We supply toys to retail chains that reopen our prices every year. For next season they want a remote-controlled space warrior robot for children: a standing figure that seems to walk, glides, turns on the spot, lights up, makes sounds and fires darts from its chest. It is a cheap product, so every piece and every minute of assembly counts. We expect to sell 60,000 a year.

The head, arms and head ornaments are posed by hand and must stay where they are put. No wire may show. An adult changes the cells at home. The infrared handset already exists and isn't part of this job.

| Need | Target or limit |
|---|---|
| Height | 280 to 360 mm |
| Width; depth with darts loaded and arms down | at most 250 mm; 180 mm |
| Mass with cells | at most 850 g |
| Supply | 6 V from household cells, 1 h of play |
| Speed on hard floors | at least 0.15 m/s |
| Floor | joints with steps of 0.5 mm; stands on an 8 degree slope |
| Darts | five, fired one by one on command, at least 2 a second |
| Flight | at least 0.8 m, at most 0.05 J |
| Toy safety rule for suction darts | at least 57 mm long; cup bears a 90 N pull |
| Handset | 38 kHz infrared, 5 m |
| Child pressing down on the shoulders | 100 N |
| Child pushing a foot forward or back | 25 N |
| Child pushing a hand or head ornament against its stop | 10 N |
| Cell door | opens only with a tool; its fastener can't get lost |
| Volume | 60,000 a year |

**Design reasoning**

## What the brief asks of the machine

At 850 g the robot weighs 8.3 N, about 2.1 N on each of four axles. A child's hand is the larger load: 100 N down puts 50 N through each leg. A 25 N push on a foot, 110 mm below the hip, makes 2.75 N m there.

## Seeming to walk

| Way | Verdict |
|---|---|
| Real steps | With legs 69 mm apart and treads reaching 15.8 mm from each leg's middle, the weight must sway at least 34.5 - 15.8 = 18.7 mm to each side. That needs more driven joints. |
| One wheeled base | Cheapest, but the legs never move. |
| A driven axle in each foot, free legs | Two motors give step, glide and turn. Chosen. |

Each leg swings 8 degrees both ways on a hip pin, so its foot moves 110 x sin 8 = 15 mm. A link 18 mm behind the hip pin completes a parallelogram and keeps the body upright. A rocker in the pelvis sends one leg back as the other goes forward.

The leg's middle is 13.8 mm out from the block that holds the hip pin: 50 x 13.8 / 6.05 mm3 = 114 MPa in a 3.95 mm pin. I harden it to class 8.8, which leaves a reserve for drops. If both feet are pushed the same way, each rocker end takes 25 x 110 / 28 = 98 N. At the hub's edge that gives 98 x 16.3 / 55 mm3 = 29 MPa, about half of acetal's yield of some 60 MPa.

## Driving the feet

A 130-size motor lies along each foot. A crown gear (10:26) and three 10:28 spur stages reduce it 57 to 1. At 9,000 rpm a 24 mm wheel runs at 158 rpm, or 0.2 m/s. A worm would need fewer gears, but I reckon 40% efficiency for a worm train against 60% for spurs.

| Per foot | Force at the floor |
|---|---|
| Needed: 9 mm idler over a 0.5 mm step, 2.1 N x 0.52 | 1.1 N |
| Tyre grip, 2.1 N x 0.8 | 1.7 N |
| Motor under load, 0.001 x 57 x 0.6 / 0.012 | 2.9 N |
| Motor at its 0.385 A limit | 3.8 N |

The axles are 67 mm apart. If the centre of mass is 170 mm up, an 8 degree slope needs 24 mm to either axle, which leaves about 9.5 mm for raised arms if it lies midway between them.

## Five darts from one spring

Five separate springs need five latches and a child to cock them. Five darts in a row are 55 mm wide over their cups. A drum with a 19 mm bore circle is 29 mm over the cups, leaves 0.8 mm between them, and needs one striker. Five ramps behind the drum push the striker back 6 mm and drop it.

- Spring: 3.6 N at rest, 6.5 N cocked. Its whole stroke holds 5 N x 6 mm = 0.03 J. I estimate that a dart leaves at 5 m/s; from 222 mm up it falls for 0.21 s and flies about 1 m.
- Drive: a worm and spurs, 298 to 1, turn the drum at 30 rpm, or 2.5 shots a second. Cocking needs about 0.08 N m; the motor gives 0.001 x 298 x 0.4 = 0.12 N m. A clutch slips at about 0.2 N m if a child holds the drum.
- Control: a light barrier sees the striker's stem, so that the drum parks before the next ramp.
- Dart: 61 mm long. The cup is moulded over 9 mm of a 4 mm shaft: 90 N / 113 mm2 = 0.8 MPa on the bond, and a waist locks it too.

## Limbs that stay put

Shoulders click in 22.5 degree steps between two acetal leaves, which hold about 0.11 N m by estimate. A 55 g arm with its centre 60 mm out needs 0.03 N m. Rubber rings brake elbows, neck and horns. Every posed joint has its own stops.

## Materials and processes

At 60,000 a year steel moulds pay. The shells are split along their limbs, so that one pull forms the outside, the bosses and half of each shoulder, elbow, neck and horn bearing.

| Pieces | Material | Process | What it asks |
|---|---|---|---|
| Shells, cases, hip block, links | ABS | injection moulding | 1.4 to 1.6 mm walls in most shells and cases, mostly 1.5 degrees of draft, 0.6 in cases and on ribs |
| Caps, tubes, buckle | ABS | moulded, plated | glued on pegs |
| Visor, chest panels | milky PS | injection moulding | fitted from behind |
| Gears, wheels, clutch, ramp wheel, striker, rocker, knuckles, detent rings, horn keepers | acetal | injection moulding | runs greased, without bushes |
| Dart shafts; cups, tyres, grip | PP; TPE | moulding, overmoulding | a TPE that fuses with PP |
| Contact plates | steel DC01 | stamping | slots that clear the pole ribs |
| Axles, headed pins; hip pins | C10C; 23MnB4 | cold heading | knurls where pressed |
| Springs | spring steel | coiling | closed ends |
| Boards | FR4 | machine placed | five small boards of four kinds |

Motors, worm, plain pins, rubber rings, speaker, switches, connectors and 61 alike 2.6 x 8 tapping screws are bought.

## Power, leads and commands

Four AA cells lie side by side under the backpack. At 0.8 A in play I count on 1.5 Ah, so 1.9 h. AAA cells, at perhaps 0.7 Ah, would miss the hour. Ribs beside each plus contact keep a reversed cell off it. A 3 A switch cuts the supply, and a 2 A resettable fuse guards the circuits behind it.

One pair of leads runs down inside each leg, and six leads run up the neck. Each pin-out on the main board has its own plug, so a lamp can't land on a motor's socket. The receiver looks out through a slot in the forehead.

## Building and opening it

Gearboxes close first, then the feet. The legs are built on the hip block while its pins are bare to the press. Arms, head and pelvis drop into the rear torso shell. The chest is held 70 mm off while its leads are plugged in and tested, and eight screws close the torso. At home, one captive screw frees the cell cover; the same eight screws open the body for repair.

## Check against the brief

| Target | Verdict |
|---|---|
| Height | met: 317 mm at the crown, 326 mm with horns upright |
| Width, depth | met: about 226 mm; 155 mm with a foot fully back |
| Mass | not shown: 720 g budgeted, perhaps 770 g, a guess within a tenth of the limit; the pieces' masses must be added up, then the robot weighed |
| 6 V, 1 h | 6 V met; playing time to be tested |
| Speed | 0.2 m/s calculated; to be tested |
| 0.5 mm steps, 8 degree slope | to be tested; raised arms take 2 x 55 x 60 / 850 = 7.8 of the 9.5 mm, so I must first work out the centre of mass |
| Five darts, 2 a second | 2.5 a second calculated at rated motor speed; to be tested, also on tired cells |
| Flight | energy met: 0.03 J at most; distance to be tested |
| Dart rule | length met: 61 mm; 90 N pull to be tested |
| Handset at 5 m | to be tested, once a 38 kHz receiver is chosen; it isn't in the model yet |
| Lights, sounds | lamp boards and speaker are placed; the lamps, sound memory and amplifier are still to be drawn |
| 100 N on the shoulders | to be tested |
| 25 N on a foot | to be tested: by calculation the leg's stop holds, with only a fifth in reserve |
| 10 N on a hand or horn | to be tested |
| Cell door | met: captive cross-recess screw |
| Poses stay, no wire shows | to be tested: the leads run inside, but bend at hips and ankles |
| 60,000 a year, cheap | processes suit the volume; not costed: moulds, pieces and assembly minutes must be priced before release |

Weak spots, of which the first two stay open and I accept the rest:

- The leg's stop is a pin in a 1.6 mm ABS wall. One pushed foot can load it with 25 x 110 / 18 = 153 N, or 32 MPa over 3 x 1.6 mm. ABS yields at about 40 MPa, which leaves only a fifth in reserve. Test this first, and thicken the wall round the slot if it gives way.
- The receiver faces forward, so commands from behind rely on reflections. The buyer must say whether 5 m applies there too; if so, a second receiver is needed.
- The feet are timed, not measured, so the robot drifts off a straight line.
- The case round the idler axle clears the floor by only 1.6 mm, so carpet is out.
- Left and right shells need separate cavities, and 61 screws take time. Both will come up in the price talks.
- Swapped foot leads fit and turn the robot the wrong way; the test before closing shows it.

design.py (build123d, millimetres) builds the pieces and their assembly, and ends with product, the parts list, where each made piece names the folder of its shop programs. Part 1 of 4:

FILE: design.py
"""Space warrior 27110: a remote-controlled toy robot with a motor in each foot and a dart drum in its chest."""

import math
from functools import cache
from itertools import pairwise

from build123d import *


# Every moulding is drawn on its parting plane as (u, v), with its height h along the pull, +Z.
WALL = 1.6
DRAFT = 1.5
RIB = 1.2
RIB_DRAFT = 0.6
PLAY = 0.15  # between mouldings that lie against each other
RELIEF = 0.5  # height of raised and sunk panels
LINE_WIDTH, LINE_DEPTH = 0.7, 0.35  # engraved panel lines
SHUT = 0.8  # the mould's halves meet this far under the skin
BELOW, ABOVE = -2, 75  # where forms and cutters begin and end along the pull

SCREW_D, SCREW_L, SCREW_HEAD_D, SCREW_HEAD_H = 2.6, 8, 4.9, 2.2
PILOT_D, PILOT_DEPTH = 2.1, 16
BOSS_D = 5.2
CLEAR_D = 2.9
BORE_D, TUBE_D = 5.3, 7.7  # the sunk screw holes
TUBE_FLOOR, SPIGOT = 1.6, 1.0
POST_D, PEG_D, PEG_L = 4.4, 3, 3.6
GLUE_GAP = 0.15  # between a glued peg and its hole
SMALL_PEG_D = 2.5
DRILL_POINT, LEAD_IN, PIN_POINT = 118, 0.4, 0.3  # the chamfers of a drilled hole and of the pin that is pressed into it


# ---------------------------------------------------------------- sketches


def polar(radius, angle, centre=(0, 0)):
    return centre[0] + radius * math.cos(math.radians(angle)), centre[1] + radius * math.sin(math.radians(angle))


def rect(u0, v0, u1, v1):
    return [(u0, v0), (u1, v0), (u1, v1), (u0, v1)]


def centred(at, wide, high):
    return rect(at[0] - wide / 2, at[1] - high / 2, at[0] + wide / 2, at[1] + high / 2)


def flip(points):
    return [(-p[0], *p[1:]) for p in points]


def both(point):
    return [point, *flip([point])]


def sym(points):
    """The whole outline from its right half."""
    return [*points, *flip([p for p in points[::-1] if p[0]])]


def pair(*outlines):
    return [*outlines, *map(flip, outlines)]


def sides(outline):
    """Each side's first corner and outward normal."""
    ends = list(pairwise([*outline, outline[0]]))
    turn = math.copysign(1, sum(a[0] * b[1] - a[1] * b[0] for a, b in ends))
    return [(a, (turn * (b[1] - a[1]) / math.dist(a, b), turn * (a[0] - b[0]) / math.dist(a, b))) for a, b in ends]


def shrunk(outline, by):
    edges = sides(outline)
    return [tuple(p[k] - by * (m[k] + n[k]) / (1 + dot(m, n)) for k in (0, 1)) for (_, m), (p, n) in pairwise([edges[-1], *edges])]


def strip(path, width=LINE_WIDTH):
    """The outline of a line of that width along an open path."""
    normals = [((b[1] - a[1]) / math.dist(a, b), (a[0] - b[0]) / math.dist(a, b)) for a, b in pairwise(path)]
    mitres = [[(m[k] + n[k]) / (1 + dot(m, n)) * width / 2 for k in (0, 1)]
              for m, n in pairwise([normals[0], *normals, normals[-1]])]
    return [(p[0] + m[0], p[1] + m[1]) for p, m in zip(path, mitres)] + [(p[0] - m[0], p[1] - m[1])
            for p, m in zip(path, mitres)][::-1]


def dot(a, b):
    return sum(p * q for p, q in zip(a, b))


def lean(angle):
    return math.tan(math.radians(angle))


# ---------------------------------------------------------------- plain solids


def sewn(polygons):
    return Solid(Shell([Face(Wire.make_polygon(corners)) for corners in polygons]))


def prism(outline, h0=BELOW, h1=ABOVE, draft=0.0):
    """An extrusion from h0, where the outline holds, to h1; with draft it narrows on its way."""
    first, last = [(*p, h0) for p in outline], [(*p, h1) for p in shrunk(outline, abs(h1 - h0) * lean(draft))]
    return sewn([first, last, *([first[k - 1], first[k], last[k], last[k - 1]] for k in range(len(first)))])


def rod(at, d, h0=BELOW, h1=ABOVE, draft=0.0):
    """A round pin from h0, where it is d across, to h1; with draft it narrows on its way."""
    plane = Plane((*at, h0), x_dir=(0.6, 0.8, 0), z_dir=(0, 0, h1 - h0))
    return Solid.make_cone(d / 2, d / 2 - abs(h1 - h0) * lean(draft), abs(h1 - h0), plane) if draft else Solid.make_cylinder(d / 2,
            abs(h1 - h0), plane)


def bore(at, d, top, low=BELOW):
    """A cored hole that is d across at height top and opens toward the core."""
    return rod(at, d, top, low, -RIB_DRAFT)


def drilled(mouth, d, depth):
    """A countersunk, blind hole along the mouth's normal, in whose cone a pin with a pointed end stops at that depth."""
    shoulder = drill_depth(depth)
    return turned([(0, -1), (d / 2 + LEAD_IN, -1), (d / 2 + LEAD_IN, 0), (d / 2, LEAD_IN), (d / 2, shoulder),
                   (0, shoulder + d / 2 / lean(DRILL_POINT / 2))], mouth)


def drill_depth(depth):
    return round(depth - (PIN_POINT - PIN_GRIP / 2) / lean(DRILL_POINT / 2), 2)


def hoop(at, d, width=LINE_WIDTH, h0=BELOW, h1=ABOVE):
    return rod(at, d + width, h0, h1) - rod(at, d - width, h0 - 1, h1 + 1)


def across(profile, u0, u1):
    """An extrusion along u of a profile of (v, h)."""
    return Solid.extrude(Face(Wire.make_polygon([(u0, v, h) for v, h in profile])), (u1 - u0, 0, 0))


def turned(profile, plane=Plane.XY):
    """A profile of (radius, height) revolved about the plane's normal."""
    return Solid.revolve(Face(Wire.make_polygon([plane.from_local_coords((r, 0, h)) for r, h in profile])), 360,
                         Axis(plane.origin, plane.z_dir))


def fused(*solids):
    flat = [s for item in solids for s in (item if isinstance(item, list) else [item])]
    whole = flat[0].fuse(*flat[1:]) if flat[1:] else flat[0]
    return Compound(whole) if isinstance(whole, list) else whole


def less(shape, *cutters):
    return Compound(shape.cut(*cutters).solids())


def common(shape, *others):
    return Compound([s for other in others if (shared := shape.intersect(other)) for s in shared.solids()])


def cutter(outline):
    return prism(outline, BELOW - 1) if isinstance(outline, list) else outline


# ---------------------------------------------------------------- forms: outer bodies that also give their inside


def facet(a, b, c):
    """The upward face through three points (u, v, h), as normal and distance."""
    normal = (Vector(b) - Vector(a)).cross(Vector(c) - Vector(a)).normalized()
    normal = tuple(normal * math.copysign(1, normal.Z))
    return [(normal, dot(normal, a))]


def level(h):
    return [((0, 0, 1), h)]


def along_u(*profile):
    return [f for (u0, h0), (u1, h1) in pairwise(profile) for f in facet((u0, 0, h0), (u1, 0, h1), (u1, 1, h1))]


def along_v(*profile):
    return [f for (v0, h0), (v1, h1) in pairwise(profile) for f in facet((0, v0, h0), (0, v1, h1), (1, v1, h1))]


def both_ways(*profile):
    return along_u(*profile) + along_u(*flip(profile))


def trimmed(planes):
    """The corners of each plane's face on the convex body that all the planes bound."""
    faces = []
    for normal, distance in planes:
        frame = Plane(Vector(normal) * distance, z_dir=normal)
        corners = [tuple(frame.origin + frame.x_dir * u + frame.y_dir * v) for u, v in rect(-900, -900, 900, 900)]
        for other, limit in planes:
            over = [dot(other, p) - limit for p in corners]
            if max(over, default=0) > 1e-7:
                kept = []
                for (a, s), (b, t) in pairwise([*zip(corners, over), (corners[0], over[0])]):
                    kept += [a] * (s <= 0) + ([tuple(p + (q - p) * s / (s - t) for p, q in zip(a, b))] if s * t < 0 else [])
                corners = kept
        corners = [p for k, p in enumerate(corners) if math.dist(p, corners[k - 1]) > 1e-6]
        faces.append(corners if len(corners) > 2 else [])
    return faces


class Form:
    """solid(inset) is the body with all its faces moved inward by inset; skin() is the body with its surface details."""

    raised = sunk = lines = ()

    def dress(self, raised=(), sunk=(), lines=()):
        self.raised, self.sunk, self.lines = raised, sunk, lines
        return self

    def layer(self, outlines, inset):
        return common(self.solid(inset), *map(cutter, outlines)).solids()

    def skin(self):
        body = self.solid(0)
        for outlines, depth in ((self.sunk, RELIEF), ([strip(p) if isinstance(p, list) else p for p in self.lines], LINE_DEPTH)):
            if outlines:
                body = less(body, less(fused(*map(cutter, outlines)), self.solid(depth),
                                       prism(rect(-400, -400, 400, 400), BELOW - 2, BELOW + 0.7)))
        return fused(body, *self.layer(self.raised, -RELIEF)) if self.raised else body


class Block(Form):
    """A convex outline, extruded with draft up to its roof faces. bevel chamfers the roof's rim (one size, or one for each side),
    edge rounds all edges, and corner only those that run along v."""

    def __init__(self, outline, *roofs, bevel=0, edge=0, corner=0, draft=DRAFT):
        cos, sin = math.cos(math.radians(draft)), math.sin(math.radians(draft))
        walls = [((n[0] * cos, n[1] * cos, sin), dot(n, p) * cos) for p, n in sides(outline)]
        roofs = [f for roof in roofs for f in (roof if isinstance(roof, list) else level(roof))]
        self.planes, self.edge, self.corner = walls + roofs, edge, corner
        faces = trimmed([*self.planes, ((0, 0, -1), -BELOW)])
        for (wall, _), corners, size in zip(walls, faces, bevel if isinstance(bevel, tuple) else [bevel] * len(walls)):
            for roof, distance in roofs if size else []:
                rim = [p for p in corners if abs(dot(roof, p) - distance) < 1e-6]
                if len(rim) == 2 and math.dist(*rim) > 1.5 * size and dot(wall, roof) < 0.8:
                    normal = tuple((Vector(wall) + Vector(roof)).normalized())
                    self.planes.append((normal, dot(normal, rim[0]) - size * math.sqrt((1 - dot(wall, roof)) / 2)))

    def twin(self):
        other = Block.__new__(Block)
        other.planes, other.edge, other.corner = [((-n[0], *n[1:]), d) for n, d in self.planes], self.edge, self.corner
        return other.dress(*([flip(p) if isinstance(p, list) else p.mirror(Plane.YZ) for p in group]
                             for group in (self.raised, self.sunk, self.lines)))

    @cache
    def solid(self, inset=0.0):
        radius = self.edge - inset if self.edge and self.edge - inset > 0.25 else 0
        body = sewn(filter(None, trimmed([*((n, d - inset - radius) for n, d in self.planes), ((0, 0, -1), -BELOW)])))
        if self.corner:
            return body.fillet(self.corner - inset, [e for e in body.edges() if abs(e.tangent_at().Y) > 0.9 and e.center().Z > 1])
        return body.offset_3d([], radius, kind=Kind.ARC) if radius else body


class Post(Form):
    """A round boss along the pull: flat on top with a chamfer, or domed up to crown."""

    def __init__(self, at, d, h, bevel=0, crown=0, draft=DRAFT):
        self.at, self.r, self.h, self.bevel, self.crown, self.draft = at, d / 2, h, bevel, crown, draft

    @cache
    def solid(self, inset=0.0):
        plane, r, slope = Plane((*self.at, 0), x_dir=(0.6, -0.8, 0)), self.r - inset, lean(self.draft)
        top, bevel = (self.crown or self.h) - inset + bool(self.crown), max(self.bevel - 0.6 * inset, 0) * bool(self.bevel)
        rim = [(r - (top - bevel - self.h) * slope, top - bevel),
               (r - (top - self.h) * slope - bevel, top)] if bevel else [(r - (top - self.h) * slope, top)]
        body = turned([(0, BELOW), (r + (self.h - BELOW) * slope, BELOW), *rim, (0, top)], plane)
        if not self.crown:
            return body
        ball = (self.r**2 + (self.crown - self.h) ** 2) / (2 * (self.crown - self.h))
        dome = Solid.make_sphere(ball - inset, Plane((*self.at, self.crown - ball), x_dir=(0, 0, -1), z_dir=(1, 0, 0)))
        return common(body, fused(dome, rod(self.at, 2 * (ball - inset) - 0.2, BELOW - 60, self.crown - ball)))


class Barrel(Form):
    """A cylinder from a to b whose axis lies in the parting plane; its ends lean in for draft."""

    def __init__(self, a, b, d, bevel=0, draft=DRAFT):
        self.plane = Plane((*a, 0), x_dir=(0, 0, -1), z_dir=(b[0] - a[0], b[1] - a[1], 0))
        self.length, self.r, self.bevel, self.draft = math.dist(a, b), d / 2, bevel, draft

    @cache
    def solid(self, inset=0.0):
        r, bevel, slope = self.r - inset, max(self.bevel - 0.6 * inset, 0) * bool(self.bevel), lean(self.draft)
        end = [(0, inset - 0.3), (r - bevel - 0.3, inset - 0.3), (r, inset + bevel)] if bevel else [(0, inset - 0.3),
                (r, inset - 0.3)]
        body = turned(end + [(x, self.length - t) for x, t in end[::-1]], self.plane)
        ends = [(-h, -r - 1, inset + h * slope) for h in (BELOW + 0.2, r + 1)]
        wedge = Face(Wire.make_polygon([self.plane.from_local_coords(p)
                                        for p in ends + [(x, y, self.length - t) for x, y, t in ends[::-1]]]))
        return common(body, Solid.extrude(wedge, self.plane.y_dir * (2 * r + 2))).solid()


class Ball(Form):
    def __init__(self, at, d):
        self.plane, self.r = Plane((*at, 0), x_dir=(0, 0, -1), z_dir=(0.6, -0.8, 0)), d / 2

    @cache
    def solid(self, inset=0.0):
        return Solid.make_sphere(self.r - inset, self.plane)


class Swell(Form):
    """A smooth body lofted along v through rows (v, u0, u1, h). fullness 2 is an ellipse, 4 nearly square."""

    def __init__(self, rows, fullness=2.5):
        self.rows, self.fullness = rows, fullness

    def section(self, v, u0, u1, h, tilt):
        middle, half, power = (u0 + u1) / 2, (u1 - u0) / 2, self.fullness
        high, points = h - BELOW, []
        for k in range(17):
            cos, sin = math.cos(k * math.pi / 16), math.sin(k * math.pi / 16)
            reach = (abs(cos) ** power + sin**power) ** (-1 / power)
            rise = high * sin * reach
            points.append(Vector(middle + (half - rise * lean(DRAFT)) * cos * reach, v + (rise + BELOW) * tilt, BELOW + rise))
        return Wire([Edge.make_spline(points, parameters=list(range(17))), Edge.make_line(points[-1], points[0])])

    @cache
    def solid(self, inset=0.0):
        rows, last, sections = self.rows, len(self.rows) - 1, []
        for k, (v, u0, u1, h) in enumerate(rows):
            a, b = rows[max(k - 1, 0)], rows[min(k + 1, last)]
            end = (k == 0) - (k == last)
            slopes = [(q - p) / (b[0] - a[0]) for p, q in zip(a[1:], b[1:])]
            sizes = [size + inset * (way * math.hypot(1, slope) + end * slope)
                     for size, slope, way in zip((u0, u1, h), slopes, (1, -1, -1))]
            sections.append(self.section(v + end * inset, *sizes, end * lean(DRAFT)))
        return less(Solid.make_loft(sections), slab(-60, BELOW + 0.4)).solid()

    def groove(self, v, angles, width=1.0, depth=0.6):
        """A cutter for a groove round the body at v, between the first and the last of the angles."""
        skin, centre = self.solid().faces().sort_by(SortBy.AREA)[-1], Vector(sum(self.rows[len(self.rows) // 2][1:3]) / 2, v, 0)
        rays = [Vector(self.rows[len(self.rows) // 2][2] - centre.X, 0, 0) * math.cos(math.radians(a)) + Vector(0, 0,
                    17) * math.sin(math.radians(a)) for a in angles]
        hits = [max((hit for hit, _ in skin.find_intersection_points(Axis(centre, ray))), key=ray.dot) for ray in rays]
        floor = [hit - skin.normal_at(hit) * depth for hit in hits]
        path = [(p.X, p.Z) for p in floor] + [(floor[-1].X, floor[-1].Z + 6), (floor[0].X - 6, floor[-1].Z + 6),
                                              (floor[0].X - 6, floor[0].Z + 1)]
        first, last = ([(u, v + s * (width / 2 + (h - floor[0].Z) * lean(1)), h) for u, h in path] for s in (-1, 1))
        return sewn([first, last, *([first[k - 1], first[k], last[k], last[k - 1]] for k in range(len(first)))])


class Scooped(Form):
    """A form with a round bite taken out of its outline."""

    def __init__(self, form, at, d):
        self.form, self.at, self.d = form, at, d

    @cache
    def solid(self, inset=0.0):
        return less(self.form.solid(inset), rod(self.at, self.d + 2 * inset - 10 * lean(DRAFT), -5, ABOVE, -DRAFT))


def twins(*blocks):
    return [*blocks, *(block.twin() for block in blocks)]


# ---------------------------------------------------------------- features of a moulded shell


class Steel:
    """What a toolmaker needs beside the piece: the forms that the core fills, and what else belongs to core, cavity and slides."""

    def __init__(self, forms=(), shut=SHUT, parting=0.0):
        self.forms, self.shut, self.parting, self.core, self.cavity, self.slides, self.mirrored = forms, shut, parting, [], [], [], False

    def __deepcopy__(self, _):
        return self


def slab(h0, h1):
    return prism(rect(-400, -400, 400, 400), h0, h1)


def shell(half, forms, trim=(), wall=WALL):
    """Hollows the forms to an even wall, open at the parting plane; trim is solid detail that stands on them."""
    half.steel = Steel(forms, wall / 2)
    half.outside = less(slab(-0.5, ABOVE + 5), *(form.solid(wall / 2) for form in forms))
    add(less(fused(*(item.skin() if isinstance(item, Form) else item for item in [*forms, *trim])), slab(-60, 0),
             *(form.solid(wall) for form in forms)))


def overlay(half, solids, base):
    """A piece that lies on the forms in base and takes their shape on its back."""
    half.steel = Steel(base, -0.4)
    add(less(fused(*(item.skin() if isinstance(item, Form) else item for item in solids)), slab(-60, 0),
             *(form.solid(-0.1) for form in base)))


def inside(half, *solids):
    """Ribs and bosses, each ended in the wall."""
    if solids:
        add([less(solid, half.outside) for solid in solids])


def remove(*solids):
    add(list(solids), mode=Mode.SUBTRACT)


def notch(half, *forms):
    """Openings in the rim, which the core forms."""
    remove(*(form.solid(0) for form in forms))
    half.steel.core += [form.solid(0) for form in forms]


def gap(outline, h):
    return Block(outline, h, draft=RIB_DRAFT)


def rib(outline, h):
    """A rib whose tip has this outline at height h."""
    return prism(outline, h, ABOVE, -RIB_DRAFT)


def wells(half, places, d, floor, wall=WALL):
    """Round pockets sunk from the outside."""
    inside(half, *(rod(at, d + 2 * wall, floor - wall, ABOVE, -RIB_DRAFT) for at in places))
    remove(*(rod(at, d, floor, ABOVE, -RIB_DRAFT) for at in places))
    half.steel.cavity += [rod(at, d + wall, floor - wall / 2, ABOVE, -RIB_DRAFT) for at in places]


def screw_tubes(half, places, meet=SPIGOT):
    """Sunk screw holes. Each tube ends in a socket that takes the other half's boss at height meet."""
    inside(half, *(rod(at, TUBE_D, meet - SPIGOT, ABOVE, -RIB_DRAFT) for at in places))
    low = -max(meet, SPIGOT) - 0.3
    hole = [(0, low), (BOSS_D / 2 + 0.12 - low * lean(1), low), (BOSS_D / 2 + 0.08, 0), (CLEAR_D / 2, 0), (CLEAR_D / 2, TUBE_FLOOR),
            (BORE_D / 2, TUBE_FLOOR),
            (BORE_D / 2 + 90 * lean(RIB_DRAFT), 90 + TUBE_FLOOR), (0, 90 + TUBE_FLOOR)]
    remove(*(turned(hole, Plane((*at, meet), x_dir=(0.8, 0.6, 0))) for at in places))
    half.steel.cavity += [rod(at, BORE_D + 1, meet + TUBE_FLOOR / 2, ABOVE + 20, -RIB_DRAFT) for at in places]


def pilot(at, mouth, end, d=PILOT_D):
    """A cored hole from height mouth to end that narrows to d within 3 mm."""
    return rod(at, d + 7 * lean(RIB_DRAFT), mouth - math.copysign(0.5, end - mouth), end, RIB_DRAFT)


def bosses(half, places, tip=-SPIGOT, d=BOSS_D, hole=PILOT_D, depth=PILOT_DEPTH):
    """Bosses that end at height tip, cored down to the wall or to depth."""
    inside(half, *(rod(at, d, tip, ABOVE, -RIB_DRAFT) for at in places))
    room = [form.solid(2 * half.steel.shut) for form in half.steel.forms]
    roof = lambda at: max(hit.Z for solid in room for hit, _ in solid.find_intersection_points(Axis((*at, 0), (0, 0, 1))))
    remove(*(pilot(at, tip, min(tip + depth, roof(at) - 0.1), hole) for at in places))


def ties(half, *webs, width=3.2):
    """Webs (boss, angle, length) that join bosses to the wall beside them; they come before the bosses' holes."""
    inside(half, *(rib(strip([at, polar(length, angle, at)], width), 0) for at, angle, length in webs))


def posts(half, places, tip, length=WALL, d=PEG_D):
    """Posts that bear at height tip, each with a peg for a hole in the piece that they hold."""
    inside(half, *(fused(rod(at, POST_D, tip, ABOVE, -RIB_DRAFT), peg(at, d, tip + 1, tip - length)) for at in places))


def lens(form, outline, low, flange, *tabs):
    """A milky window that fills outline in the form's wall above height low, with a flange behind the wall from one u to another."""
    rim = common(prism(shrunk(outline, -1.5), low, ABOVE - 30, 1), prism(rect(flange[0], 0, flange[1], 400), low, ABOVE, 1))
    with BuildPart() as pane:
        add([common(form.solid(0.4), prism(shrunk(outline, PLAY), low, ABOVE - 30, RIB_DRAFT)),
             common(form.solid(WALL + 0.1), rim)])
        remove(form.solid(WALL + 1.2))
        for tab in tabs:
            add(tab)
    return done(pane, Steel([form], WALL + 1, low))


def flatted(d, flats, h0, h1, angle=0, draft=0.0):
    """A round stub with two flats, which lie along angle."""
    return common(rod((0, 0), d, h0, h1, draft),
                  prism(rect(-d, -flats / 2, d, flats / 2), h0, h1 + math.copysign(1, h1 - h0), draft).rotate(Axis.Z, angle))


def peg(at, d, root, tip):
    """A peg from height root down to its chamfered tip."""
    return turned([(0, root), (d / 2, root), (d / 2, tip + 0.3), (d / 2 - 0.3, tip), (0, tip)], Plane((*at, 0), x_dir=(0.6, 0.8, 0)))


def done(half, steel=None):
    part = Part(half.part.solids())
    part.steel = steel or half.steel
    return part


def other_hand(part):
    twin = Part(mirror(part, Plane.YZ).solids())
    twin.steel = Steel()
    twin.steel.__dict__.update(part.steel.__dict__, mirrored=True)
    return twin


# ---------------------------------------------------------------- legs: u points back, v up, h sideways from the leg's seam

LEG_X = 34.5
HIP, ANKLE = (6, 152), (6, 42)
LEG_L = HIP[1] - ANKLE[1]
STRIDE = 8  # each way
LINK_BEHIND, ROCKER_BEHIND = 18, 28  # behind the hip
LINK_TOP, LINK_LOW = (HIP[0] + LINK_BEHIND, HIP[1]), (ANKLE[0] + LINK_BEHIND, ANKLE[1])
PIN_D, PIN_PLAY, PIN_GRIP = 3, 0.15, 0.05  # a pin's play where it runs, and its grip, besides its knurl, where it is pressed
HIP_PIN_D, HIP_COLLAR_D, HIP_PIN_STUB = 3.95, 6.4, 9.5
HEADED_PIN_L, PIN_KNURL, PIN_HEAD_D, PIN_HEAD_H = 30, 10, 5.4, 1.2
HEADED_PIN_D = PIN_D - 0.02  # its knurl holds it, so its shank strains an ABS boss by only 1%
ANKLE_PIN_L, LINK_PIN_L = 35, 20
LINK_W, LINK_T, LINK_EYE_D = 5, 4.6, 6.8
ROCKER_END_D = 5.4
KNEE, KNEE_CAP_D, KNEE_SEAT = (4.5, 110), 24.8, 12.5
CAP_PEG_D, CAP_PEG_L = 4.6, 4.8
THIGH_PLATE = 13.5  # the flat inner face
THIGH_SCREW = (-2.5, 154.5)
THIGH_ROWS = [(112.2, -10, 30, 13), (118, -14.5, 33, 15), (126, -18.5, 35.5, 16.8), (135, -20.5, 36.5, 17.5),
              (144, -19.5, 34.5, 16.8), (151, -16, 29, 14.5), (157, -10, 21, 11), (161, -3, 13, 7)]
THIGH_RIBS, THIGH_RIB_PITCH, THIGH_RIB_LOW = 16, 2.1, 118.5
THIGH_BAND, THIGH_BAND_SIDE = (163, 152, 143, 134), (125, 116)  # the ribbed band, by angles round the thigh, and its run on over the outer side
TONGUE = [(-5.5, 116), (-5.5, 91), (-2.5, 88), (29.5, 88), (31, 116)]  # the thigh's end inside the shin
TONGUE_PEGS = [(0, 92.5), (19, 94)]
KNEE_BARREL = (27, 105)
SHIN_SCREWS = [(-12, 95), (-6, 56.5), (35.5, 74.5)]
CALF, ANKLE_BOSS = (8, 85), (-1, 47)
FOOT_NECK_H = 12
FOOT_SCREWS, FOOT_MEET = [(-43.3, 7.8), (47, 7.8), (-10.5, 28.2)], (5, 17.2, 10.6)
FOOT_RIVETS = [(-8, 11), (5, 19.5), (15.5, 15)]  # dimples in the side plate
SOLE = 3.5  # over the floor


def thigh_root():
    return [Block(TONGUE, KNEE_SEAT, draft=RIB_DRAFT), Post(KNEE_BARREL, 17, 12, bevel=3.5)]


@cache
def thigh(inner):
    bulge = Swell([(v, u0, u1, min(h, THIGH_PLATE - 0.4) if inner else h) for v, u0, u1, h in THIGH_ROWS], 3.2)
    if not inner:
        bulge.dress(lines=[[(4, 120), (5, 129), (10, 138), (19, 145)], [(15.5, 142), (23, 132), (19, 124)]])
    back = Block([(10, 104), (31.5, 104), (37, 122), (38.5, 134), (37, 146), (10, 146)], 9, edge=0.8)
    flap = Block([(-3, 123), (33, 123), (43.5, 143), (43.5, 148), (37, 157), (6, 160), (-4, 157), (-9, 146)],
                 THIGH_PLATE if inner else 6.6, edge=0.8)
    tongue, barrel = thigh_root()
    barrel.dress(sunk=[strip([polar(4.5, a, KNEE_BARREL), polar(7.7, a, KNEE_BARREL)], 1.4) for a in (-40, 0, 40)])
    with BuildPart() as half:
        shell(half, [bulge, back, flap, tongue, barrel])
        remove(*(bulge.groove(THIGH_RIB_LOW + k * THIGH_RIB_PITCH, THIGH_BAND + THIGH_BAND_SIDE * (not inner))
                 for k in range(THIGH_RIBS)))
        wells(half, [KNEE], KNEE_CAP_D + 0.4, KNEE_SEAT + 0.02)
        # ways for link, leads and rocker
        notch(half, gap(rect(9, 86, 27.8, 91), KNEE_SEAT - WALL - 0.2),
              gap(rect(11, 154, 28.5, 164), THIGH_PLATE - WALL - 0.05 if inner else 4),
              gap([(39.5, 143.5), (46, 143.5), (46, 158), (39.5, 158)], 5))
        inside(half, rod(KNEE, CAP_PEG_D + 2.6, KNEE_SEAT - CAP_PEG_L, KNEE_SEAT - 0.5, -DRAFT),
               *(rod(at, PEG_D + 3.2, KNEE_SEAT - PEG_L, KNEE_SEAT - 0.5, -DRAFT) for at in TONGUE_PEGS))
        holes = [bore(KNEE, CAP_PEG_D + GLUE_GAP, KNEE_SEAT + 0.5, 5),
                 *(bore(at, PEG_D + GLUE_GAP, KNEE_SEAT + 0.5, 5) for at in TONGUE_PEGS)]
        # the hip pin runs in a boss of each half, and its collar lies between the two
        tip = 0.2 if inner else PIN_HEAD_H + 0.1
        inside(half, rod(HIP, HIP_PIN_D + 3.4, tip, ABOVE, -RIB_DRAFT), rib(strip([HIP, THIGH_SCREW], 4.4), 1.8))
        holes.append(bore(HIP, HIP_PIN_D + PIN_PLAY, THIGH_PLATE + 1 if inner else HIP_PIN_STUB + 0.4))
        if inner:
            bosses(half, [THIGH_SCREW])
            ends = [polar(LINK_BEHIND, a, HIP) for a in (-STRIDE, STRIDE)]  # the link's pin meets the ends of this slot: the leg's stops
            rocker = HIP[0] + ROCKER_BEHIND
            holes += [*(rod(at, PIN_D + 0.1, 5) for at in ends), prism(strip(ends, PIN_D + 0.8), 5),
                      rod((rocker, HIP[1]), ROCKER_END_D + 0.8, 5)]
        else:
            screw_tubes(half, [THIGH_SCREW])
            inside(half, rod(LINK_TOP, 3.6, LINK_T / 2 + PIN_HEAD_H + 0.3, ABOVE, -RIB_DRAFT))  # backs the head of the link's pin
        remove(*holes)
    return done(half)


@cache
def shin(inner):
    upper = Block([(-5, 62), (-15, 75), (-21.5, 87.5), (-21.5, 93.5), (-8, 111.5), (6, 108.5), (24, 103), (32, 97), (35, 87),
                   (35, 62)], 17.5,
                  facet((-21.5, 87.5, 10), (-15, 75, 12.5), (-5, 80, 17.5)),
                  facet((-21.5, 93.5, 10), (-8, 111.5, 11.5), (-3, 97, 17.5)),
                  along_v((60, 14.5), (76, 17.5)), along_u((26, 17.5), (35, 14)), edge=1.2)
    upper.dress(raised=[[(-12.3, 103.3), (-10.6, 102.2), (-16.2, 94.6), (-17.9, 95.8)]],
                lines=[[(-8, 101), (-11, 97), (-7.5, 94)], [(-6.5, 91), (-14.5, 80.5)], [(20, 101), (27, 93), (29, 87)]][inner:])
    lower = Block(rect(-4.5, 38, 36.5, 70), 15, edge=1)
    calf = Block([(20, 58), (36, 63), (41.5, 68), (41.5, 81), (37, 85), (20, 85)], along_u((20, 18.3), (41.5, 16.8)), edge=0.8)
    calf.dress(sunk=[rect(v0, v, 37, v + 1.4) for v0, v in ((25, 70), (25, 76))] * (not inner))
    dome = Post(CALF, 29, 17, crown=23.3)
    dome.dress(lines=[hoop(CALF, 19), *([polar(9.4, a, CALF), polar(13.8, a, CALF)] for a in range(0, 360, 45) if a != 90)])
    instep = Block([(-10.2, 36.5), (-13.6, 45), (-14, 51), (-12.6, 56.5), (-9.8, 61), (-6, 63.5), (2, 63.5), (2, 36.5)], 8.8,
                   edge=1)
    plan = [(-12.5, 14), (-7, 19.5), (5, 22), (22, 22.5), (35, 21), (43.5, 18.3)]
    band = Block([(-12.5, 35), (43.5, 34.5), (43, 41), (-12, 41)], along_u(*plan), edge=0.8)
    cuff = Block([(-11.2, 35.3), (42.2, 34.9), (41, 52), (-5.6, 53)], along_u(*((u, h - 1.3) for u, h in plan)), edge=0.6)
    cuff.dress(lines=[[(u, 41.5), (u + 7, 53)] for u in (21, 26, 30)])
    trim = [band, Post(ANKLE_BOSS, 9.5, 23.3, bevel=0.8).dress(sunk=[rod(ANKLE_BOSS, 5)]),
            Block([(-3, 52), (1.5, 52), (-3, 75), (-7, 76)], along_v((52, 16.6), (76, 19.2)), bevel=0.7),
            Block([(18, 52), (22, 52), (15, 73), (11, 73)], along_v((52, 16.6), (73, 19)), bevel=0.7),
            *(Block([(u, 51), (u + 2, 51), (u + 2, 56), (u, 56)], 19.5, along_v((52, 19.5), (57, 14.5))) for u in (6, 11)),
            *(Block(rect(39, v, 42.3, v + 2.6), 16.4, draft=RIB_DRAFT) for v in (68.5, 73.2, 77.9)),  # ribs across the calf
            Block([(-8.9, 111.1), (-18.9, 97.9), (-17, 96.5), (-7, 109.6)], along_v((97, 4.5), (111, 8.5))),  # shield on the knee
            Block([(-6.6, 63), (-15.8, 74.8), (-21.6, 86), (-19.8, 86), (-4, 64.5)], along_v((63, 4), (86, 6.5))),  # strip down the shin
            Block([(-16.6, 76.3), (-21.3, 86), (-19.8, 86), (-15, 76.6)], along_v((76, 9), (86, 8.8))),  # panel beside that strip
            Block([(-12.9, 57.4), (-10.3, 61.6), (-7, 63.8), (-8, 60), (-11, 57.4)], along_v((57.4, 6.5), (63.8, 4.8))),  # instep
            Block([(-14.1, 45), (-14.5, 51), (-13.1, 56.5), (-12, 56.5), (-12.5, 45)], along_v((45, 4.5), (56.5, 6.5)))]
    with BuildPart() as half:
        shell(half, [upper, lower, calf, dome, instep, cuff], trim)
        remove(less(Compound([rod(polar(6.3, a, CALF), 3, 10) for a in (45, 135, 225, 315)]), dome.solid(0.6)))
        # room for the thigh's tongue and the foot's neck, with their pegs and the ankle pin's boss
        roots = thigh_root()
        remove(*(form.solid(-PLAY) for form in roots), rod(KNEE, KNEE_CAP_D + 0.4, BELOW, ABOVE, -RIB_DRAFT))
        half.steel.core += [form.solid(-PLAY) for form in roots]
        notch(half, gap(rect(-6, 32, 40.4, 39.5), FOOT_NECK_H + 0.6))
        posts(half, TONGUE_PEGS, KNEE_SEAT + 0.05, PEG_L)
        bosses(half, [ANKLE], FOOT_NECK_H + 0.3, 6, PIN_D + PIN_PLAY, ANKLE_PIN_L / 2 - FOOT_NECK_H)
        ties(half, *[(SHIN_SCREWS[1], 135, 6)] * inner, width=5)
        (screw_tubes if inner else bosses)(half, SHIN_SCREWS)
    return done(half)


@cache
def foot(inner):
    upper = Block([(-46.8, SOLE + 0.3), (51, SOLE + 0.3), (49.3, 28.2), (-10, 32.3), (-21, 32), (-43, 26.5)],
                  along_v((10, 22.3), (30, 19.3)),
                  facet((-46, 10, 18.2), (-46, 27, 15.6), (-18, 10, 22.3)), edge=3)
    # the bumper runs right across the toe, since a gap in it would be an undercut
    upper.dress(raised=[[(19, 6.5), (19, 17.5), (5, 24), (-21, 9.5), (-15, 6.5)],
                        [(-50, 10), (-50, 15.5), (-29, 15.5), (-25.5, 10)], strip([(46.5, 13), (46, 24)], 1.4)],
                lines=[[(-22.5, 11), (-21, 34)], [(20, 19), (24, 24), (24, 31)], [(15, 21), (20.5, 25), (20.5, 31)],
                       [(40, 14), (39.5, 23)], *([(u, 28.5), (u, 34)] for u in (-17.5, -15)),
                       *([(u, 28.5 + (u + 21) / 4), (u, 34 + (u + 21) / 4)] for u in (-39, -36.5, -34, -31.5, -29, -26.5, -24))],
                sunk=[strip([(-14.5, 15), (-11.3, 23.8)], 2.4), strip([(-8, 19), (-5.5, 25)], 2.4)])
    toe = Block(rect(-48.5, SOLE, -20, 10.5), along_u((-48.5, 19.4), (-20, 23.4)), corner=4.5)
    heel = Block(rect(13, SOLE, 52.3, 10.5), along_u((13, 23.8), (52.3, 23.2)), corner=5)
    heel.dress(sunk=[rod((u, 7), 2.4) for u in (16, 25)], lines=[[(20.5, SOLE - 1), (20.5, 11)]])
    neck = Block([(-1.5, 24), (39, 24), (38.5, 32), (30, 47), (2, 47), (-1.5, 44)], FOOT_NECK_H, draft=RIB_DRAFT)
    trim = [Block([(49, 10), (51.2, 10), (50.3, 23), (49, 23)], along_v((10, 11), (23, 6))),  # shield on the heel
            Block([(-40, 26.3), (-40, 27.8), (-22, 32.3), (-22, 30.8)], 9),  # plate on the toe
            Block([(-24.5, 30.4), (-23.8, 32.7), (-21.6, 33), (-20.4, 31)], 13, bevel=0.5),  # ridge across it
            Post((-18.5, 7.4), 5.4, 23.8, bevel=0.5).dress(sunk=[rod((-18.5, 7.4), 2.4)])]
    with BuildPart() as half:
        shell(half, [upper, toe, heel, neck], trim)
        remove(less(Compound([rod(at, 2.6, 15) for at in FOOT_RIVETS]), upper.solid(0.1)))
        # openings for wheels, gearbox, idlers and link; posts for the gearbox; the pins' bosses
        notch(half, gap(rect(-39.5, 0, -14.5, 6), 16.6), gap(rect(-15.5, 0, 30, 5.9), CASE_H + 0.4),
              gap(rect(29, 0, IDLER[0] + IDLER_D / 2 + 0.5, 6), 16.6), gap([(12, 44.5), (29.5, 44.5), (29.5, 49), (12, 49)], 9.5))
        posts(half, CASE_PEGS, CASE_H + 0.05, 1.2)
        # the posts have webs, and the floor's load goes past them into ribs that stand on the gearbox over both axles
        seat = lambda u: NOSE_TOP[0][1] + (u - NOSE_TOP[0][0]) * (NOSE_TOP[1][1] - NOSE_TOP[0][1]) / (NOSE_TOP[1][0] - NOSE_TOP[0][0])
        inside(half, *(rib(centred(at, RIB, 11), CASE_H + 0.4) for at in CASE_PEGS),
               *(rib([(u, seat(u) + 0.05), (u + RIB, seat(u + RIB) + 0.05), (u + RIB, 34), (u, 34)], 0) for u in TOE_SEATS),
               *(rib(rect(u, CROWN[1] + MOTOR_ROOM + 0.05, u + RIB, 48), 0) for u in HEEL_SEATS))
        inside(half, rod(ANKLE, 6.4, 0.2, ABOVE, -RIB_DRAFT))
        ties(half, (ANKLE, 90, 5), width=5)
        remove(bore(ANKLE, PIN_D + PIN_PLAY, FOOT_NECK_H + 1))
        bosses(half, [LINK_LOW], LINK_T / 2 + 0.5, 5.6, PIN_D + PIN_PLAY + 0.05, 8.4)
        for at, meet in zip(FOOT_SCREWS, FOOT_MEET):
            screw_tubes(half, [at], meet) if inner else bosses(half, [at], -meet)
    return done(half)


def make_left_outer_thigh():
    return thigh(inner=False)


def make_right_outer_thigh():
    return other_hand(thigh(inner=False))


def make_right_inner_thigh():
    return thigh(inner=True)


def make_left_inner_thigh():
    return other_hand(thigh(inner=True))


def make_left_outer_shin():
    return shin(inner=False)


def make_right_outer_shin():
    return other_hand(shin(inner=False))


def make_right_inner_shin():
    return shin(inner=True)


def make_left_inner_shin():
    return other_hand(shin(inner=True))


def make_left_outer_foot():
    return foot(inner=False)


def make_right_outer_foot():
    return other_hand(foot(inner=False))


def make_right_inner_foot():
    return foot(inner=True)


def make_left_inner_foot():
    return other_hand(foot(inner=True))


@cache
def make_knee_cap():
    r = KNEE_CAP_D / 2
    with BuildPart() as cap:
        with BuildSketch(Plane.XZ):
            Polygon((r, 0), (r - 0.3, 5.5), (7.6, 10.8), (5.2, 10.8), (4.4, 10), (0, 10.4), (0, 8.8), (1.2, 8.7),
                    (1.38, -CAP_PEG_L), (CAP_PEG_D / 2 - 0.2, -CAP_PEG_L),
                    (CAP_PEG_D / 2, 0.4 - CAP_PEG_L), (CAP_PEG_D / 2, 0), (CAP_PEG_D / 2 + 0.15, 8.6), (7.2, 8.9), (r - 1.8, 4.9),
                    (r - 1.5, 0), align=None)
        revolve(axis=Axis.Z)
        with BuildSketch(Plane.XZ):
            Polygon((r - 0.6, 5.3), (r + 1, 5.3), (r + 1, 12), (7, 12), (7, 10.85), align=None)
        flute = extrude(amount=LINE_WIDTH / 2, both=True, mode=Mode.PRIVATE)
        with PolarLocations(0, 18):
            add(flute, mode=Mode.SUBTRACT)
    steel = Steel()
    steel.core.append(turned([(0, -1), (r - 0.8, -1), (r - 1, 5.2), (7.3, 9.6), (0, 9.4)]))
    return done(cap, steel)


@cache
def make_leg_link():
    """Closes the parallelogram that keeps the body upright; its top eye is at the origin, and its hub points inward."""
    with BuildPart() as link:
        with BuildSketch(Plane.XY.offset(-LINK_T / 2)):
            with Locations((0, -LEG_L / 2)):
                Rectangle(LINK_W, LEG_L)
            with Locations((0, 0), (0, -LEG_L)):
                Circle(LINK_EYE_D / 2)
        extrude(amount=LINK_T, taper=RIB_DRAFT)
        add(rod((0, 0), LINK_EYE_D - 0.4, 0, THIGH_PLATE - WALL - 0.3, RIB_DRAFT))
        remove(*(rod(at, PIN_D + PIN_PLAY, -LINK_T / 2, 13, -RIB_DRAFT) for at in ((0, 0), (0, -LEG_L))))
    return done(link, Steel(parting=-LINK_T / 2))


# ---------------------------------------------------------------- gears and the foot's gearbox, in the leg's coordinates

MODULE, PRESSURE_ANGLE, SHIFT, BACKLASH = 0.5, 20, 0.3, 0.1
PINION_Z, WHEEL_Z, CROWN_Z = 10, 28, 26
FOOT_RATIO = CROWN_Z / PINION_Z * (WHEEL_Z / PINION_Z) ** 3  # 57: 9,000 rpm at the motor is 158 rpm at the wheels, 0.2 m/s
GEAR_W, GEAR_STEP = 2.5, 2.8  # face width; from one wheel's level to the next
STAGE = MODULE * (PINION_Z + WHEEL_Z) / 2
SHAFT_D, GEAR_BORE, KNURL_BORE, GEAR_BOSS_D, GEAR_PIN_L = 2, 2.15, 1.94, 3.9, 16
WHEEL_D, WHEEL_W, TYRE_T, TYRE_STRETCH, IDLER_D = 24, 6, 2, 0.25, 9
AXLE, IDLER = (-27, WHEEL_D / 2), (40, IDLER_D / 2)  # it stands on a slope of 10 degrees however its arms are set
TRAIN_ANGLES = (46, -27, 25)  # from the axle to the second gear, on to the first, on to the crown gear
SECOND_GEAR = polar(STAGE, TRAIN_ANGLES[0], AXLE)
FIRST_GEAR = polar(STAGE, TRAIN_ANGLES[1], SECOND_GEAR)
CROWN = polar(STAGE, TRAIN_ANGLES[2], FIRST_GEAR)
FIRST_LEVEL = -1.2  # the first wheel's lower face
CROWN_ROOT, CROWN_DISC, CROWN_RIM = 3.3, 1.2, (6.3, 7.2)
PINION_L = 4.5
MOTOR_D, MOTOR_FLATS, MOTOR_L, MOTOR_CAP, MOTOR_TABS, MOTOR_SHAFT_L, MOTOR_BOSS_D, MOTOR_BOSS_H = 20.1, 15.1, 25, 5, 3, 9, 6.1, 1.6  # 130 size
MOTOR_TAB_AT = 6.6
MOTOR_RPM, MOTOR_TORQUE, MOTOR_STALL = 9000, 0.001, 0.0035  # speed and torque under load, and torque stalled; N m
VOLTS, MOTOR_OHMS, SENSE_OHMS = 6, 6, 0.39
FOOT_AMPS = 0.15 / SENSE_OHMS  # the foot motors' bridges chop at 0.15 V on their sense resistors
SPUR_YIELD, WORM_YIELD, CLUTCH_SLIP = 0.6, 0.4, 0.2  # the efficiency of each whole train, and the clutch's torque in N m
MOTOR_FACE = CROWN[0] + 4 + MOTOR_SHAFT_L
CASE_WALL = 1.4
CASE_H = MOTOR_FLATS / 2 + 0.15 + CASE_WALL
MOTOR_ROOM = MOTOR_D / 2 + 0.3 + CASE_WALL  # from the motor's axis to the case's outside
CASE_SCREWS, CASE_PEGS = [(-31.7, 22.3), (3.2, 7)], [(-7, 9.4), (20, CROWN[1])]
NOSE_TOP, TOE_SEATS, HEEL_SEATS = [(-21.5, 27.7), (-33.8, 26.5)], (-31, -25), (30, 34.5)  # where the foot's ribs stand on the case
WHEEL_AT = CASE_H + 0.7  # the tyres' inner faces
AXLE_L = 2 * (WHEEL_AT + WHEEL_W)
WHEEL_KNURLS = [(0.5, WHEEL_W), (AXLE_L - WHEEL_W, AXLE_L - 0.5)]
AXLE_GEAR_LEVEL, AXLE_GEAR_L = FIRST_LEVEL - 2 * GEAR_STEP, GEAR_W + GEAR_STEP
AXLE_COLLAR, AXLE_COLLAR_AT = (3, 0.8), AXLE_L / 2 + AXLE_GEAR_LEVEL + AXLE_GEAR_L  # the axle gear is pressed home against it


def gear_outline(teeth, shift):
    """Involute teeth, the first on +X; each flank is an arc through three of the involute's points."""
    pitch = MODULE * teeth / 2
    base, tip, root = pitch * math.cos(math.radians(PRESSURE_ANGLE)), pitch + MODULE * (1 + shift), pitch - MODULE * (1.25 - shift)
    involute = lambda r: math.degrees(math.tan(a := math.acos(min(base / r, 1))) - a)
    thick = MODULE * (math.pi / 2 + 2 * shift * lean(PRESSURE_ANGLE)) - BACKLASH / 2
    half = lambda r: math.degrees(thick / 2 / pitch) + involute(pitch) - involute(r)
    tip -= 0.05 * (shift > 0)
    radii, edges = (start := max(base, root), (start + tip) / 2, tip), []
    for k in range(teeth):
        at = 360 * k / teeth
        rise, fall = [polar(r, at - half(r)) for r in radii], [polar(r, at + half(r)) for r in radii[::-1]]
        floor = [fall[-1], *([polar(root, at + half(start)), polar(root, at + 360 / teeth - half(start))] if root < start else []),
                 polar(start, at + 360 / teeth - half(start))]
        edges += [Edge.make_three_point_arc(*rise), Edge.make_line(rise[-1], fall[0]), Edge.make_three_point_arc(*fall),
                  *(Edge.make_line(a, b) for a, b in pairwise(floor))]
    return Face(Wire(edges))


def meshed(angle, teeth, toward, other_teeth):
    """The angle of a gear that lies in the direction toward from one that stands at angle."""
    return toward + 180 + 180 / other_teeth - (angle - toward) * teeth / other_teeth


@cache
def make_motor_pinion():
    with BuildPart() as pinion:
        extrude(gear_outline(PINION_Z, SHIFT), PINION_L, dir=(0, 0, 1))
        Hole(KNURL_BORE / 2)
    return done(pinion, Steel(parting=PINION_L / 2))


@cache
def make_compound_gear():
    with BuildPart() as gear:
        extrude(gear_outline(WHEEL_Z, -SHIFT), GEAR_W, dir=(0, 0, 1))
        extrude(gear_outline(PINION_Z, SHIFT), GEAR_STEP, dir=(0, 0, -1))
        Hole(GEAR_BORE / 2)
    return done(gear, Steel())


@cache
def make_crown_gear():
    """The motor's axis crosses at the origin."""
    tip, thick = MODULE * (PINION_Z / 2 - 1 + SHIFT) + 0.05, 0.44
    half = lambda h: thick / 2 + (h - MODULE * PINION_Z / 2) * lean(PRESSURE_ANGLE)
    with BuildPart() as gear:
        with BuildSketch(Plane.XY.offset(CROWN_ROOT)):
            Circle(CROWN_RIM[1] + 0.1)
        extrude(amount=CROWN_DISC)
        with PolarLocations(0, CROWN_Z):
            add(across([(-half(tip), tip), (half(tip), tip), (half(CROWN_ROOT), CROWN_ROOT), (-half(CROWN_ROOT), CROWN_ROOT)],
                       *CROWN_RIM))
        extrude(Pos(0, 0, CROWN_ROOT) * gear_outline(PINION_Z, SHIFT), CROWN_ROOT - FIRST_LEVEL, dir=(0, 0, -1))
        Hole(GEAR_BORE / 2)
    return done(gear, Steel(parting=CROWN_ROOT))


@cache
def make_axle_gear():
    with BuildPart() as gear:
        extrude(gear_outline(WHEEL_Z, -SHIFT), GEAR_W, dir=(0, 0, 1))
        add(rod((0, 0), GEAR_BOSS_D - 0.1, 0, AXLE_GEAR_L, RIB_DRAFT))
        Hole(KNURL_BORE / 2)
    return done(gear, Steel())


@cache
def make_drive_wheel():
    r = WHEEL_D / 2 - TYRE_T
    with BuildPart() as wheel:
        with BuildSketch(Plane.XZ):
            Polygon((0, -0.5), (2.3, -0.5), (2.3, 0), (r, 0), (r, WHEEL_W - 0.4), (r - 0.4, WHEEL_W), (r - 1.3, WHEEL_W),
                    (r - 1.4, 1.5), (2.4, 1.5), (2.3, WHEEL_W), (0, WHEEL_W), align=None)
        revolve(axis=Axis.Z)
        Hole(KNURL_BORE / 2)
    return done(wheel, Steel())

@cache
def make_tyre():
    with BuildPart() as tyre:
        Cylinder(WHEEL_D / 2, WHEEL_W, align=(Align.CENTER, Align.CENTER, Align.MIN))
        fillet(tyre.edges().filter_by(GeomType.CIRCLE), 0.8)
        Hole(WHEEL_D / 2 - TYRE_T - TYRE_STRETCH)
    return done(tyre, Steel(parting=WHEEL_W / 2))


@cache
def make_idler_wheel():
    r = IDLER_D / 2
    with BuildPart() as wheel:
        with BuildSketch(Plane.XZ):
            Polygon((0, -0.5), (2.3, -0.5), (2.3, 0), (r, 0), (r - 0.06, WHEEL_W - 0.5), (r - 0.5, WHEEL_W), (0, WHEEL_W),
                    align=None)
        revolve(axis=Axis.Z)
        Hole(KNURL_BORE / 2)
    return done(wheel, Steel())


def plain_pin(d, length):
    with BuildPart() as pin:
        Cylinder(d / 2, length, align=(Align.CENTER, Align.CENTER, Align.MIN))
        chamfer(pin.edges().filter_by(GeomType.CIRCLE), d / 10)
    return pin.part


@cache
def make_axle():
    return plain_pin(SHAFT_D, AXLE_L)


def drive_axle_profile():
    r, point, low, high = SHAFT_D / 2, SHAFT_D / 10, AXLE_COLLAR_AT, AXLE_COLLAR_AT + AXLE_COLLAR[1]
    return [(0, 0), (r - point, 0), (r, point), (r, low), (AXLE_COLLAR[0] / 2, low), (AXLE_COLLAR[0] / 2, high), (r, high),
            (r, AXLE_L - point), (r - point, AXLE_L), (0, AXLE_L)]


@cache
def make_drive_axle():
    with BuildPart() as axle:  # knurled for the gear and both wheels
        add(turned(drive_axle_profile()))
    return axle.part


def motor_seats(half, face, way):
    """Two half-round seats for the motor's bosses, and slots for its terminals; way points from the face to the back."""
    at = lambda along, aside=0: (face[0] + way[0] * along - way[1] * aside, face[1] + way[1] * along + way[0] * aside)
    notch(half, Barrel(at(-3), at(1), MOTOR_BOSS_D + 0.1), Barrel(at(MOTOR_L - 1), at(MOTOR_L + 3), MOTOR_BOSS_D + 0.1),
          *(gap([at(MOTOR_L - 1, s - 1), at(MOTOR_L + 3, s - 1), at(MOTOR_L + 3, s + 1), at(MOTOR_L - 1, s + 1)], 1.8)
            for s in (-MOTOR_TAB_AT, MOTOR_TAB_AT)))


@cache
def gear_case(lid):
    """The lid, on the crown gear's side, takes the screw heads."""
    r, back = MOTOR_ROOM, MOTOR_FACE + MOTOR_L + 0.2 + CASE_WALL
    forms = [Block([(-31.5, 3), (8, 3), (8, 24.4), (-36, 24.4), (-36, 7.5)], CASE_H, draft=RIB_DRAFT),
             Post(SECOND_GEAR, 18.2, CASE_H, draft=RIB_DRAFT), Post(CROWN, 18, CASE_H, draft=RIB_DRAFT),
             Block([(-36, 12), (-21.5, 12), *NOSE_TOP, (-36, 24.4)], CASE_H, draft=RIB_DRAFT),
             Block(rect(2, 3, back, CROWN[1] + r), CASE_H, bevel=(0, 0, 3.6, 0), draft=RIB_DRAFT),
             Block(rect(32, IDLER[1] - 2.9, IDLER[0] + 2.9, 9.4), CASE_H, draft=RIB_DRAFT)]
    faces = {CROWN: (CROWN_ROOT + CROWN_DISC, FIRST_LEVEL), FIRST_GEAR: (FIRST_LEVEL + GEAR_W, FIRST_LEVEL - GEAR_STEP),
             SECOND_GEAR: (FIRST_LEVEL + GEAR_W - GEAR_STEP, FIRST_LEVEL - 2 * GEAR_STEP)}
    with BuildPart() as half:
        shell(half, forms, wall=CASE_WALL)
        inside(half, rib(rect(MOTOR_FACE - 1.5, 3.5, MOTOR_FACE - 0.2, CROWN[1] + r), 0))
        motor_seats(half, (MOTOR_FACE, CROWN[1]), (1, 0))
        for at, (top, low) in faces.items():
            tip = (top if lid else -low) + 0.15
            inside(half, rod(at, GEAR_BOSS_D, tip, ABOVE, -RIB_DRAFT))
            remove(bore(at, SHAFT_D + 0.1, GEAR_PIN_L / 2 + 0.1, tip - 1))
        (screw_tubes if lid else bosses)(half, CASE_SCREWS)
        remove(rod(AXLE, SHAFT_D + 0.2), rod(IDLER, SHAFT_D + 0.2), *(rod(at, PEG_D + 0.15, 7) for at in CASE_PEGS))
    return done(half)


def make_gear_case_lid():
    return gear_case(lid=True)


@cache
def make_gear_case():
    return other_hand(gear_case(lid=False))


# ---------------------------------------------------------------- arms: u points outward, v up, h to the front or the back

SHOULDER_Z, SHOULDER_RANGE = 240, (-20, 90)
ELBOW, ELBOW_TILT, ELBOW_RANGE = (81.3, -48.4), 13, 80  # from the middle of the shoulder axis
JOURNAL_D, FLANGE_D, FLANGE = 16, 22, (45, 48.2)
SHOULDER_LUG_R, SHOULDER_LUG_D = 17, 12
DETENT_FLATS, DETENT_AF, DETENT_W, DETENT_T, DETENT_SPAN, DETENT_PRELOAD = 16, 11, 8.6, 1.6, 20, 0.3
DETENT_AT = FLANGE[0] - 0.2 - DETENT_W
ARM_INSIDE = 50.8
PAD_SCREWS, PAD_MEET, INSERT_SCREW = [(64, 9), (86.5, -24.5)], (-11, SPIGOT), (60.6, -21.2)
CAP_FACE = [(92.6, 0.7), (83, 21.3)]  # the edge of the pad on which the shoulder cap stands
SHOULDER_CAP_D, PAD_SCOOP, PAD_SCOOP_D = 21, (44.6, -42.3), 83
TUBE_ENDS, TUBE_RIBS = [(69.6, -12.3), (79.6, -35.6)], 10
TUBE_BED = [(-6, 18.5), (-37, 9.5)]  # the floor on which the ribbed tube lies
INNER_TUBE_EDGE, INNER_TUBE_FROM, INNER_TUBE_L = [(ARM_INSIDE, -17.3), (67.5, -41)], 0.42, 15
TUBE_L, TUBE_PEGS, TUBE_PEG_L = 26.3, (0.24, 0.75), 1.8  # the pegs on a tube's back, as shares of its length
BARREL_D, BARREL_L, KNUCKLE_W = 21, 30, 7
TRUNNION_D, TRUNNION_END = 6, 5.6
TANG_W, TANG_T, TANG_HEAD, TANG_END, ARM_END = 9, 6.4, 14, 24, 11.3
ELBOW_LUG_R, ELBOW_LUG_D = 12.5, 3.2
O_RING_CORD, O_RING_GAP = 1.5, 1.25  # friction rings
FOREARM_SCREWS = [(-10.6, -0.5), (10.6, -0.5), (2, -40)]
FOREARM_OUT, FOREARM_DISC, WRIST = 11, -26.3, -54
GUARD_ROWS = [(-51, 12.7, 4.5), (-41, 14.7, 8.3), (-28, 17.2, 11.8), (-15, 18.3, 13.6), (-2, 17.6, 15.6), (11, 14, 17.4)]
GUARD_PEGS, GUARD_EYE, GUARD_BOSS = (-26, -42), -15, -23
FIST_SEAM, WRIST_W, WRIST_H, FINGER_PITCH, KNUCKLES = -2, 10, 5, 7.3, -79.3
FIST_PEGS = [(-6, -70), (6, -70)]


def at_elbow(*points):
    """Points given in the tilted frame of the elbow."""
    return [polar(v, 90 + ELBOW_TILT, polar(u, ELBOW_TILT, ELBOW)) for u, v in points]


def lug_corner(reach, thick, angle):
    """Where the leading corner of a flat lug stands, along the seam and above it, once it has turned by angle."""
    return polar(thick / 2, angle + 90, polar(reach, angle))


def between(a, b, share):
    return tuple(p + (q - p) * share for p, q in zip(a, b))


def outward(edge, by, share=0.5):
    """A point beside the edge, on its right."""
    (u0, v0), (u1, v1) = edge
    return polar(by, math.degrees(math.atan2(v1 - v0, u1 - u0)) - 90, between(*edge, share))


def bed_ends():
    """The ends of the ribbed tube's line on its bed, as (u, v, h)."""
    (v0, h0), (v1, h1) = TUBE_BED
    return [(u, v, h0 + (v - v0) * (h1 - h0) / (v1 - v0)) for u, v in TUBE_ENDS]


def insert_forms():
    roofs = along_v((-41, 13), (-22, 19.5), (-8, 21.8), (2, 21.8), (17.5, 19)), along_u((ARM_INSIDE, 16), (58, 22))
    return [Block([(ARM_INSIDE, -15), (ARM_INSIDE, 13), (54.5, 17.5), (71, 17.5), (71, 2), (65.3, -11), (60, -18)], *roofs,
                  edge=0.8),
            Block([INNER_TUBE_EDGE[0], (ARM_INSIDE, -6), (64.3, -3), (72.8, -36), INNER_TUBE_EDGE[1]], *roofs,
                  bevel=(0, 0, 0, 0, 4))]


@cache
def arm_insert(rear):
    upper, lower = insert_forms()
    lower.dress(lines=[[(63.2, -6.5), (63.6, -11), (65.8, -22), (69.6, -35), (67.5, -37.5)]])
    step = 360 / DETENT_FLATS
    corners = [polar(DETENT_AF / 2 / math.cos(math.radians(step / 2)), (k + 0.5) * step) for k in range(DETENT_FLATS)]
    index = common(across(corners, DETENT_AT - 2, FLANGE[1]), Barrel((DETENT_AT - 1.2, 0), (60, 0), 20, bevel=5.4).solid())
    lug = Block(rect(FLANGE[0] + 0.1, -SHOULDER_LUG_R, FLANGE[1] - 0.1, -8.4), SHOULDER_LUG_D / 2, draft=RIB_DRAFT)
    with BuildPart() as half:
        shell(half, [upper, lower, Barrel((FLANGE[0] + 0.5, 0), (56, 0), JOURNAL_D),
                     Barrel((DETENT_AT + 0.1, 0), (52, 0), DETENT_AF - 0.6, bevel=0.6)],
              [index, Barrel((FLANGE[0], 0), (FLANGE[1], 0), FLANGE_D), lug])
        # the journal's wall is 3 thick, for an arm that is forced against its stop
        inside(half, less(Barrel((FLANGE[0] + 1, 0), (ARM_INSIDE + WALL - 0.1, 0), JOURNAL_D - 1, draft=-DRAFT).solid(),
                          Barrel((FLANGE[0], 0), (60, 0), JOURNAL_D - 6).solid(), slab(-20, 0)))
        ties(half, (INSERT_SCREW, 215, 6), width=4)
        (screw_tubes if rear else bosses)(half, [INSERT_SCREW])
        remove(rod(PAD_SCREWS[0], (TUBE_D if rear else BOSS_D) + 0.9, 10))
        # its lowest corner ends flush with the upper arm, clear of the forearm's barrel
        remove(prism(at_elbow(*rect(-BARREL_L / 2, 0, 0, ARM_END)), 0, ABOVE, -DRAFT))
        shares = [INNER_TUBE_FROM + share * INNER_TUBE_L / math.dist(*INNER_TUBE_EDGE) for share in TUBE_PEGS]
        notch(half, *(Barrel(outward(INNER_TUBE_EDGE, -2.2, share), outward(INNER_TUBE_EDGE, 1, share), SMALL_PEG_D + GLUE_GAP)
                      for share in shares))  # for the inner tube's pegs
    return done(half)
